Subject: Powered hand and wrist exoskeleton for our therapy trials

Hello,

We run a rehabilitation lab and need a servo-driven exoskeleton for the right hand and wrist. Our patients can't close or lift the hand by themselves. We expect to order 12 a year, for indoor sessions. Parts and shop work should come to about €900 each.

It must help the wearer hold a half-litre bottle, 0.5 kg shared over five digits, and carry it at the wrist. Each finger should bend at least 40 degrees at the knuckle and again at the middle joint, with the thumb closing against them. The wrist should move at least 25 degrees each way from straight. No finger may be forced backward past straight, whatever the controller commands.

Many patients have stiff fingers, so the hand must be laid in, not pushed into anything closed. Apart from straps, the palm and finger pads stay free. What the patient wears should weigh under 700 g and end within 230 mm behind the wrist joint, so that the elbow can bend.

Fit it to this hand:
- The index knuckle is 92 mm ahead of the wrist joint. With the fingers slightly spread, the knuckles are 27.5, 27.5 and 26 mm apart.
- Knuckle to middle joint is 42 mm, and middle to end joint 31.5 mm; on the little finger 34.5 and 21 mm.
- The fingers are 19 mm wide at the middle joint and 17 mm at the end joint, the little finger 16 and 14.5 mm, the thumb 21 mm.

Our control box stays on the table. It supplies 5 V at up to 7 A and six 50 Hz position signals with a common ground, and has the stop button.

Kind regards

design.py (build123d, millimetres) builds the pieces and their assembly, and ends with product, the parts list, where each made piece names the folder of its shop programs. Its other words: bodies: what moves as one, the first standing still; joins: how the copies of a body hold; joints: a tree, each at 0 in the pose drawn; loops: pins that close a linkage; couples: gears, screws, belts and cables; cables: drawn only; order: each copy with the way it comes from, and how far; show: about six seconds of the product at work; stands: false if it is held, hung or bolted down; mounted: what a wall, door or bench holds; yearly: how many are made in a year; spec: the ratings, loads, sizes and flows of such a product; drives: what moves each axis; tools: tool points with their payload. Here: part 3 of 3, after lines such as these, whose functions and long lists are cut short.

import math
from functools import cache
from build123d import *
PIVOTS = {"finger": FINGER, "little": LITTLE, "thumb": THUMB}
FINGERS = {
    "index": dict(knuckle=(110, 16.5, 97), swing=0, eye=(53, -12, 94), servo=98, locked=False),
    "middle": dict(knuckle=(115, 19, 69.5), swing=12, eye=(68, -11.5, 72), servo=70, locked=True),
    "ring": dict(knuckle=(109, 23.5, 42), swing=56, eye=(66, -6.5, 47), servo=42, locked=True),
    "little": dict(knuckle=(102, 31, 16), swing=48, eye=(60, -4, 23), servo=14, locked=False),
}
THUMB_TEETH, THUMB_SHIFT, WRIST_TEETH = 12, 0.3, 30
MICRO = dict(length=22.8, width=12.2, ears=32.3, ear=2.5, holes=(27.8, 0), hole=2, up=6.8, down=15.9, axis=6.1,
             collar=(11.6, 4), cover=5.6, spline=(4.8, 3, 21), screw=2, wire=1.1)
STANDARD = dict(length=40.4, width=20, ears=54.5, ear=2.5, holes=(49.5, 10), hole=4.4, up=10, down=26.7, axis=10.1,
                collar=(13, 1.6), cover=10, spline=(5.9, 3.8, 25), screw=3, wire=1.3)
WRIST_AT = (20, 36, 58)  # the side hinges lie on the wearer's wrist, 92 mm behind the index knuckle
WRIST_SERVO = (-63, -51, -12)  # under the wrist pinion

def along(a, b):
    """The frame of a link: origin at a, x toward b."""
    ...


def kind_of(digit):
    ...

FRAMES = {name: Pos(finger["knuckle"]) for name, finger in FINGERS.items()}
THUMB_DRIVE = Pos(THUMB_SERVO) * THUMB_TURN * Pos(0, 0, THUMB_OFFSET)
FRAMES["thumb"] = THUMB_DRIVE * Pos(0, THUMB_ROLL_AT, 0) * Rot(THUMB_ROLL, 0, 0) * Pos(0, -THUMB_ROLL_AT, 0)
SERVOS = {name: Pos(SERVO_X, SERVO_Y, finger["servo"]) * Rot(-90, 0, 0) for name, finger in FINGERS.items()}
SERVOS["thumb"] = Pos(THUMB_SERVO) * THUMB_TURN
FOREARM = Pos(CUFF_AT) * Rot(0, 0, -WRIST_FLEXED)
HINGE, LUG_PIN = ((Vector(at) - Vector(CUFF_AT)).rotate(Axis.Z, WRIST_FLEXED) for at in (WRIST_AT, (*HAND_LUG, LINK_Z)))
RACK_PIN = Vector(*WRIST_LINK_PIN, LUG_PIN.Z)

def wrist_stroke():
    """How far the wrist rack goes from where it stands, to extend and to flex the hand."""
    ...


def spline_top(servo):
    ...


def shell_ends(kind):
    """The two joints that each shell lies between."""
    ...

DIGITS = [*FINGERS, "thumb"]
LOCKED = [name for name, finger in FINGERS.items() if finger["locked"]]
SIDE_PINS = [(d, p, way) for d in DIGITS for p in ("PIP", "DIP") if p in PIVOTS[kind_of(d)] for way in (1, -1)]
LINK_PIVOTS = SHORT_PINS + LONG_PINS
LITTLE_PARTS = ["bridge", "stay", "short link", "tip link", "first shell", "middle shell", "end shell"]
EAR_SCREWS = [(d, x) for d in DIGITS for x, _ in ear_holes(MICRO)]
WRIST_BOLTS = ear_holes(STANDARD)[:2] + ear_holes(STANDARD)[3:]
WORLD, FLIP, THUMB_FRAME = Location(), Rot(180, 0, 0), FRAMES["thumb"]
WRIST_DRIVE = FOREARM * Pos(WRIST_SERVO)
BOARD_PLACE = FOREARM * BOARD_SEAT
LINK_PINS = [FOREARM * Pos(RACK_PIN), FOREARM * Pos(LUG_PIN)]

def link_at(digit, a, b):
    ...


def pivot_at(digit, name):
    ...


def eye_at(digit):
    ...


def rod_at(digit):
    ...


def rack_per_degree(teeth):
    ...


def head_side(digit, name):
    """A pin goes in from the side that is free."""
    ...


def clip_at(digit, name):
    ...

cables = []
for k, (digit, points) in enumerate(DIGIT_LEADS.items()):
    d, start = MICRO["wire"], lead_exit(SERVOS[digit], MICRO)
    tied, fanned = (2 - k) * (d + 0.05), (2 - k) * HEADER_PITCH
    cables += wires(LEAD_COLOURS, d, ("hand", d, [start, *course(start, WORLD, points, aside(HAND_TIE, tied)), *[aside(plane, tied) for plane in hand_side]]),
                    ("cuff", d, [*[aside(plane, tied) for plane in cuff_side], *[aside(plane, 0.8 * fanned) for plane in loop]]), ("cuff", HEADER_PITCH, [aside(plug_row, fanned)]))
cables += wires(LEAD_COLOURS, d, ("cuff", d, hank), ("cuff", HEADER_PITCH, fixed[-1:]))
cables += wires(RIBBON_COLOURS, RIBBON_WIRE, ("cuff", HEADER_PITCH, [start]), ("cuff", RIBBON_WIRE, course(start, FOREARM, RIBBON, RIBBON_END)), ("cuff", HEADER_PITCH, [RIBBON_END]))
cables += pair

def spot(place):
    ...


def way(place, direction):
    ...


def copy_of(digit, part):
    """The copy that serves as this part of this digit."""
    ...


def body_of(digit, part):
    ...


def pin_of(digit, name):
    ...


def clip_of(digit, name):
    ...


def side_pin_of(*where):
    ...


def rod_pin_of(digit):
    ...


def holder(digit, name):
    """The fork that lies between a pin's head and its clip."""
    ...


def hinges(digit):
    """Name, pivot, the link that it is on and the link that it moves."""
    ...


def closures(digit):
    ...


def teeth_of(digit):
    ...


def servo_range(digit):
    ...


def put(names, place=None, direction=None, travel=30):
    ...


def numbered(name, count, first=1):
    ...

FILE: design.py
def shell_steps(digit):
    """The shells are hinged together."""
    steps = [put(copy_of(digit, "first shell"))]
    for part, a, b in [("end shell", "PIP", "T")] if digit == "thumb" else [("middle shell", "PIP", "DIP"), ("end shell", "DIP", "T")]:
        steps.append(put(copy_of(digit, part), link_at(digit, a, b), (1, -0.6, 0), 25))
        steps += [put(side_pin_of(digit, a, side), FRAMES[digit], (0, 0, side), 10) for side in (1, -1)]
    return steps


def linkage_steps(digit):
    """The links are pinned from the knuckle outward."""
    def link(part, a, b, direction):
        return put(copy_of(digit, part), link_at(digit, a, b), direction, 40)

    def pins(names):
        clips = [put(clip_of(digit, name), clip_at(digit, name), (-1, 0, 0), 6) for name in names]
        return [put([pin_of(digit, name) for name in names], FRAMES[digit], (0, 0, head_side(digit, names[0])), 22), *clips]

    steps = [link("guide link", "K", "L", (1, 0, 0)), *pins("K"), link("lever", "J", "D", (1, 0, 0)), *pins("J"),
             {"group": f"{digit} shells", "steps": shell_steps(digit)}, put(f"@{digit} shells", link_at(digit, "L", "D"), (1, 0, 0), 45), *pins("LD"),
             link("rocker", "A", "B", (1, 0, 0)), *pins("A"), link("drag link", "B", "C", (0, -1, 0)), *pins("B"), link("stay", "F", "E", (1, 0, 0)), *pins("F")]
    if digit == "thumb":
        steps += [link("bridge", "C", "E", (0, -1, 0)), *pins("C"), link("tip link", "E", "I", (0, -1, 0)), *pins("EI")]
    else:
        steps += [link("short link", "H", "G", (1, 0, 0)), *pins("H"), link("tip link", "G", "I", (0, -1, 0)), *pins("I"), link("bridge", "C", "G", (0, -1, 0)), *pins("CEG")]
        steps.append(put(copy_of(digit, "pushrod"), rod_at(digit), (-1, 0, 0), 20))
    return [*steps, *pins("P")]


def finger_steps(digit):
    steps = [put(copy_of(digit, "anchor")), *linkage_steps(digit), put(copy_of(digit, "rack"), WORLD, (-1, 0, 0), 15), put(rod_pin_of(digit), WORLD, (0, 0, -1), 20)]
    if digit in LOCKED:
        steps.append(put(f"Lock screw-{LOCKED.index(digit) + 1}", WORLD, (0, -1, 0), 15))
    return [{"group": digit, "steps": steps}, put(f"@{digit}", WORLD, (1, 0, 0), 130)]


def servo_steps(digits):
    place = SERVOS[digits[0]]
    screws = [f"Ear screw-{k + 1}" for k, (d, _) in enumerate(EAR_SCREWS) if d in digits]
    return [*[put([copy_of(d, "Micro servo"), copy_of(d, "Micro servo output")], place, (0, 0, -1), 30) for d in digits], put(screws, place, (0, 0, -1), 30),
            put([copy_of(d, "pinion") for d in digits], place, (0, 0, 1), 10), put([copy_of(d, "Pinion screw") for d in digits], place, (0, 0, 1), 10)]


WHITE, GREY = "#f1efe9 plastic", "#33373d plastic"
PRINTED = ["Cuff", "Hand shell", "Servo block", "Knuckle anchor", "Wrist link", "Wrist bush", "Side pin", "Rod pin", "Locked rod pin", "Finger pinion", "Thumb pinion",
           "Finger short link", "Finger middle shell", *[f"Little {part}" for part in LITTLE_PARTS], *[f"{d.capitalize()} pushrod" for d in DIGITS],
           *[f"{kind} {part}" for kind in ("Finger", "Thumb") for part in ("rocker", "drag link", "lever", "guide link", "bridge", "stay", "tip link", "first shell", "end shell")]]
MICRO_NAME, STANDARD_NAME = "hobby servo micro 13 g, metal gears, 0.18 N m", "hobby servo standard 65 g, digital, 270 deg, 3.2 N m"


def made(name, material="PLA", finish=WHITE):
    return {"folder": name.lower().replace(" ", "_"), "material": material, "finish": finish}


def spline_thread(servo, pitch):
    top = spline_top(servo)
    return [{"male": False, "d": servo["screw"], "pitch": pitch, "from": [0, 0, top], "to": [0, 0, top - servo["spline"][1] - 1]}]


pieces = {
    **{name: made(name) for name in PRINTED},
    **{name: made(name, "acetal (POM)") for name in ("Short pin", "Long pin")},
    **{f"{d.capitalize()} rack": made(f"{d} rack", finish=GREY) for d in DIGITS},
    # Milled, because a stalled wrist servo would overload printed teeth
    "Wrist rack": made("Wrist rack", "acetal (POM)", GREY),
    "Wrist pinion": made("Wrist pinion", "aluminium 6082", "aluminium"),
    **{name: made(name, "foam", "dark grey foam") for name in ("Cuff liner", "Hand liner")},
    "Board": made("Board", "FR4", "#c8782d plastic"),
    "Micro servo": {"bought": MICRO_NAME, "material": "pa6, glass-filled", "finish": "black plastic", "grams": 12.7},
    "Micro servo output": {"bought": MICRO_NAME, "material": "brass", "finish": "brass", "grams": 0.69, "threads": spline_thread(MICRO, 0.4)},
    "Wrist servo": {"bought": STANDARD_NAME, "material": "pa6, glass-filled", "finish": "black plastic", "grams": 63.8},
    "Wrist servo output": {"bought": STANDARD_NAME, "material": "brass", "finish": "brass", "grams": 1.2, "threads": spline_thread(STANDARD, 0.5)},
    "Wrist servo horn": {"bought": "aluminium cross horn 24 mm for a 25-tooth servo spline", "material": "aluminium", "finish": "aluminium", "grams": 1.2},
    **{f"{name} strap": {"bought": "hook-and-loop tape 20 mm", "material": "fabric", "finish": "black fabric", "grams": 2.5, "flexible": True} for name in ("Front", "Middle", "Rear")},
    "Palm strap": {"bought": "hook-and-loop tape 20 mm, white", "material": "fabric", "finish": "white fabric", "grams": 2.5, "flexible": True},
    **{f"{kind.capitalize()} {part} band": {"bought": "hook-and-loop tape 6 mm, back to back", "material": "fabric", "finish": "white fabric", "grams": 0.15, "flexible": True}
       for kind in PIVOTS for part in shell_ends(kind)},
    "Clip": {"bought": "DIN6799 2.3"},
    "Servo header": {"bought": "pin header 3x6, 2.54 mm pitch, straight, 3 A a pin", "material": "pbt, glass-filled", "finish": "black plastic", "grams": 1.1},
    "Signal header": {"bought": "pin header 1x7, 2.54 mm pitch, straight", "material": "pbt, glass-filled", "finish": "black plastic", "grams": 0.45},
    "Servo plug": {"bought": "servo lead plug 1x3, 2.54 mm pitch, 3 A", "material": "PA6", "finish": "black plastic", "grams": 0.4},
    "Signal plug": {"bought": "ribbon plug 1x7, 2.54 mm pitch", "material": "PA6", "finish": "black plastic", "grams": 0.9},
    "Supply plug": {"bought": "XT30 plug, 2 poles, 15 A", "material": "PA6", "finish": "yellow plastic", "grams": 1},
    **{name: {"bought": "nylon cable tie 2.5 mm wide, cut flush", "material": "pa66", "finish": "white plastic", "grams": 0.15, "flexible": True} for name in ("Cable tie", "Small cable tie")},
    "Pinion cap": {"bought": "self-adhesive screw cover 13 mm, white", "material": "pvc", "finish": WHITE, "grams": 0.07},
    **{name: {"bought": "TAPPING 2.2x6.5"} for name in ("Lock screw", "Board screw")},
    **{name: {"bought": "TAPPING 2.2x9.5"} for name in ("Stop screw", "Block screw")},
    "Ear screw": {"bought": "TAPPING 2x8"},
    # These three go in with a drop of thread locker on the brass.
    "Pinion screw": {"bought": "ISO7045 M2x5"},
    "Horn screw": {"bought": "ISO7380 M3x6"},
    "Hinge screw": {"bought": "ISO7380 M3x10"},
    "Insert": {"bought": "INSERT M3x4"},
    "Servo bolt": {"bought": "ISO7045 M3x16"},
    "Link bolt": {"bought": "ISO7045 M3x20"},
    "Lock nut": {"bought": "ISO10511 M3"},
    "Washer": {"bought": "ISO7089 M3"},
}

WRIST_SERVO_RANGE = [round(end / rack_per_degree(WRIST_TEETH), 2) for end in wrist_stroke()]
bodies = {
    "cuff": ["Cuff-1"],
    "wrist pinion": ["Wrist servo output-1", "Wrist servo horn-1", "Horn screw-1", "Wrist pinion-1", "Pinion cap-1"],
    "wrist rack": ["Wrist rack-1"],
    "wrist link": ["Wrist link-1", *numbered("Link bolt", 2), *numbered("Lock nut", 2, len(WRIST_BOLTS) + 1)],
    "hand": ["Hand shell-1", "Hand liner-1", "Palm strap-1", "Servo block-1", "Stop screw-2", "Cable tie-2", *numbered("Knuckle anchor", 4), *numbered("Block screw", 4),
             *numbered("Micro servo", 5), *numbered("Ear screw", 10)],
}
joins = [
    ["Cuff liner-1", "Cuff-1", "glue"], ["Hand liner-1", "Hand shell-1", "glue"], ["Pinion cap-1", "Wrist pinion-1", "glue"],
    *[[f"{name} strap-1", "Cuff-1", "linked"] for name in ("Front", "Middle", "Rear")], ["Palm strap-1", "Hand shell-1", "linked"],
    *[[insert, "Cuff-1", "press"] for insert in numbered("Insert", 2)],  # set in hot, so that the plastic fills their knurl
    ["Small cable tie-2", "Cuff-1", "tie"],
    *[[anchor, "Hand shell-1", "glue"] for anchor in numbered("Knuckle anchor", 4)],
    *[[header, "Board-1", "solder"] for header in ("Servo header-1", "Signal header-1")],
    # The plugs are held by their spring contacts, and come off by hand
    *[[f"Servo plug-{k}", "Servo header-1", "press"] for k in range(1, 7)], ["Signal plug-1", "Signal header-1", "press"],
]
joints = [
    {"name": "wrist servo", "type": "hinge", "on": "cuff", "moves": "wrist pinion", "at": spot(WRIST_DRIVE), "axis": [0, 0, -1], "range": WRIST_SERVO_RANGE},
    {"name": "wrist rack", "type": "slide", "on": "cuff", "moves": "wrist rack", "at": spot(FOREARM * Pos(WRIST_SERVO[0], -32, 5)), "axis": way(FOREARM, (1, 0, 0))},
    {"name": "wrist link", "type": "hinge", "on": "wrist rack", "moves": "wrist link", "at": spot(LINK_PINS[0]), "axis": [0, 0, 1]},
    {"name": "wrist", "type": "hinge", "on": "cuff", "moves": "hand", "at": list(WRIST_AT), "axis": [0, 0, 1]},
]
loops = [{"between": ["wrist link", "hand"], "at": spot(LINK_PINS[1]), "axis": [0, 0, 1]}]
couples = [{"follows": "wrist rack", "drive": "wrist servo", "ratio": rack_per_degree(WRIST_TEETH), "between": ["Wrist rack-1", "Wrist pinion-1"]}]
# The wrist servo is sold as 3.2 N m at 7.4 V, and runs on 5 V here. A hobby servo bears a third of its stall torque for long.
drives = [{"joint": "wrist servo", "by": ["Wrist servo-1", "Wrist servo output-1"], "rated": 0.7, "peak": 2.1, "speed": 310}]

for digit in DIGITS:
    axis, forward = way(FRAMES[digit], (0, 0, 1)), way(FRAMES[digit], (1, 0, 0))
    bodies[f"{digit} pinion"] = [copy_of(digit, part) for part in ("Micro servo output", "pinion", "Pinion screw")]
    bodies[f"{digit} rack"] = [copy_of(digit, "rack"), rod_pin_of(digit)]
    for part in ["pushrod", *[moves for *_, moves in hinges(digit)]]:
        bodies[body_of(digit, part)] = [copy_of(digit, part)]
    if digit in LOCKED:
        bodies[f"{digit} rack"].append(f"Lock screw-{LOCKED.index(digit) + 1}")
    else:
        joins.append([rod_pin_of(digit), copy_of(digit, "rack"), "glue"])
    joints += [
        {"name": f"{digit} servo", "type": "hinge", "on": "hand", "moves": f"{digit} pinion", "at": spot(SERVOS[digit]),
         "axis": way(SERVOS[digit], (0, 0, -1 if digit == "thumb" else 1)), "range": servo_range(digit)},
        {"name": f"{digit} rack", "type": "slide", "on": "hand", "moves": f"{digit} rack", "at": spot(eye_at(digit)), "axis": forward},
        {"name": f"{digit} pushrod", "type": "hinge", "on": f"{digit} rack", "moves": f"{digit} pushrod", "at": spot(eye_at(digit)), "axis": axis},
        *[{"name": f"{digit} {name}", "type": "hinge", "on": body_of(digit, on), "moves": body_of(digit, moves), "at": spot(pivot_at(digit, p)), "axis": axis} for name, p, on, moves in hinges(digit)],
    ]
    loops += [{"between": [body_of(digit, a), body_of(digit, b)], "at": spot(pivot_at(digit, p)), "axis": axis} for p, a, b in closures(digit)]
    couples.append({"follows": f"{digit} rack", "drive": f"{digit} servo", "ratio": rack_per_degree(teeth_of(digit)), "between": [copy_of(digit, "rack"), copy_of(digit, "pinion")]})
    drives.append({"joint": f"{digit} servo", "by": [copy_of(digit, "Micro servo"), copy_of(digit, "Micro servo output")], "rated": 0.06, "peak": 0.18, "speed": 600})
for digit, name in LINK_PIVOTS:
    bodies[body_of(digit, holder(digit, name))] += [pin_of(digit, name), clip_of(digit, name)]
    joins.append([clip_of(digit, name), pin_of(digit, name), "snap"])
BANDS = [(digit, part) for digit in DIGITS for part in shell_ends(kind_of(digit))]
for digit, part in BANDS:
    bodies[body_of(digit, f"{part} shell")].append(copy_of(digit, f"{part} band"))
    joins.append([copy_of(digit, f"{part} band"), copy_of(digit, f"{part} shell"), "linked"])
for digit, name, side in SIDE_PINS:
    part = "first shell" if name == "PIP" else "middle shell"
    bodies[body_of(digit, part)].append(side_pin_of(digit, name, side))
    joins.append([side_pin_of(digit, name, side), copy_of(digit, part), "glue"])

block_steps = [put("Servo block-1"), *servo_steps(list(FINGERS))]
hand_steps = [
    put("Hand shell-1"), *[step for digit in FINGERS for step in finger_steps(digit)],
    {"group": "servo block", "steps": block_steps}, put("@servo block", WORLD, (0, -1, 0), 30), put(numbered("Block screw", 4), WORLD, (0, 1, 0), 60),
    put("Hand liner-1", WORLD, (0, 1, 0), 60),
]
thumb_steps = [
    put("Thumb rack-1", THUMB_DRIVE, (-1, 0, 0), 65), *servo_steps(["thumb"]), put("Stop screw-2", THUMB_DRIVE, (0, -1, 0), 20),
    put("Thumb pushrod-1", rod_at("thumb"), (1, 0, 0), 15), put(rod_pin_of("thumb"), THUMB_FRAME, (0, 0, 1), 15), *linkage_steps("thumb"),
]
board_steps = [put("Board-1"), *[put(name, BOARD_PLACE, (0, 0, 1), 10) for name in ("Servo header-1", "Signal header-1")]]
order = [
    put("Cuff-1"), put("Insert-1", WORLD, (0, 0, 1), 10), put("Insert-2", WORLD, (0, 0, -1), 10),
    put("Cuff liner-1", FOREARM, (0, 1, 0), 60), put("Wrist rack-1", FOREARM, (1, 0, 0), 80), put("Stop screw-1", WORLD, (0, 0, -1), 60),
    put(["Wrist servo-1", "Wrist servo output-1"], WORLD, (0, 0, -1), 50), put(numbered("Servo bolt", 3), WORLD, (0, 0, 1), 30),
    put(numbered("Washer", 3), WORLD, (0, 0, -1), 40), put(numbered("Lock nut", 3), WORLD, (0, 0, -1), 40),
    *[put(name, WORLD, (0, 0, 1), 20) for name in ("Wrist servo horn-1", "Wrist pinion-1", "Horn screw-1", "Pinion cap-1")],
    {"group": "board", "steps": board_steps}, put("@board", BOARD_PLACE, (0, 0, 1), 20), put(numbered("Board screw", 2), BOARD_PLACE, (0, 0, 1), 20),
    {"group": "hand", "steps": hand_steps}, put("@hand", WORLD, (1, 0, 0), 60),
    *[put(f"{name}-{k}", WORLD, (0, 0, side), 30) for k, side in ((1, 1), (2, -1)) for name in ("Wrist bush", "Hinge screw")],
    put("Wrist link-1", FOREARM * along(RACK_PIN, LUG_PIN), (0, -1, 0), 20),
    put(numbered("Lock nut", 2, 4), FOREARM, (0, -1, 0), 10), put(numbered("Link bolt", 2), WORLD, (0, 0, -1), 40), *thumb_steps,
    *[put(name, BOARD_PLACE, (0, 0, 1), 15) for name in [*numbered("Servo plug", 6), "Signal plug-1"]],
    *[{"put": [f"{name} strap-1"], "in_place": "threaded"} for name in ("Front", "Middle", "Rear", "Palm")],
    *[{"put": [copy_of(digit, f"{part} band")], "in_place": "threaded"} for digit, part in BANDS],
    *[{"put": [name], "in_place": "tied"} for name in numbered("Cable tie", 2) + numbered("Small cable tie", 2)],
    put("Signal plug-2", FOREARM, (0, -1, 0), 10), put("Supply plug-1", FOREARM, (0, -1, 0), 10),
]


def grip(share, digits=DIGITS):
    """Servo angles for a hand that is closed by this share."""
    return {f"{d} servo": round(servo_range(d)[0] + share * (servo_range(d)[1] - servo_range(d)[0]), 1) for d in digits}


product = {
    "name": "Printed servo hand and wrist exoskeleton",
    "yearly": 12,
    "pieces": pieces, "bodies": bodies, "joins": joins, "joints": joints, "loops": loops, "couples": couples, "drives": drives, "order": order,
    "cables": cables,
    "tools": [{"on": copy_of(d, "end shell"), "at": spot(pivot_at(d, "T")), "payload_kg": 0.1} for d in DIGITS],
    "show": [
        {"move": grip(0.02), "seconds": 0.8},
        {"move": {**grip(0.5, FINGERS), **grip(0.95, ["thumb"])}, "seconds": 1},
        {"move": {"wrist servo": round(0.9 * WRIST_SERVO_RANGE[0])}, "seconds": 1.1},
        {"move": grip(0.1, ["thumb"]), "seconds": 0.6},
        # For show only: with the fingers this far closed, the signal limits hold the thumb at 0.1 or less
        {"move": {**grip(0.98, FINGERS), **grip(0.18, ["thumb"])}, "seconds": 0.8},
        {"move": {"wrist servo": round(0.8 * WRIST_SERVO_RANGE[1])}, "seconds": 1.2},
        {"move": {**grip(0.02), "wrist servo": 0}, "seconds": 0.9},
    ],
    "stands": False, "mounted": ["Cuff-1"],  # it is strapped to the wearer's forearm, and the fingers lie in the shells
    "spec": {"grams": 500, "volts": 5, "watts": 35},
}
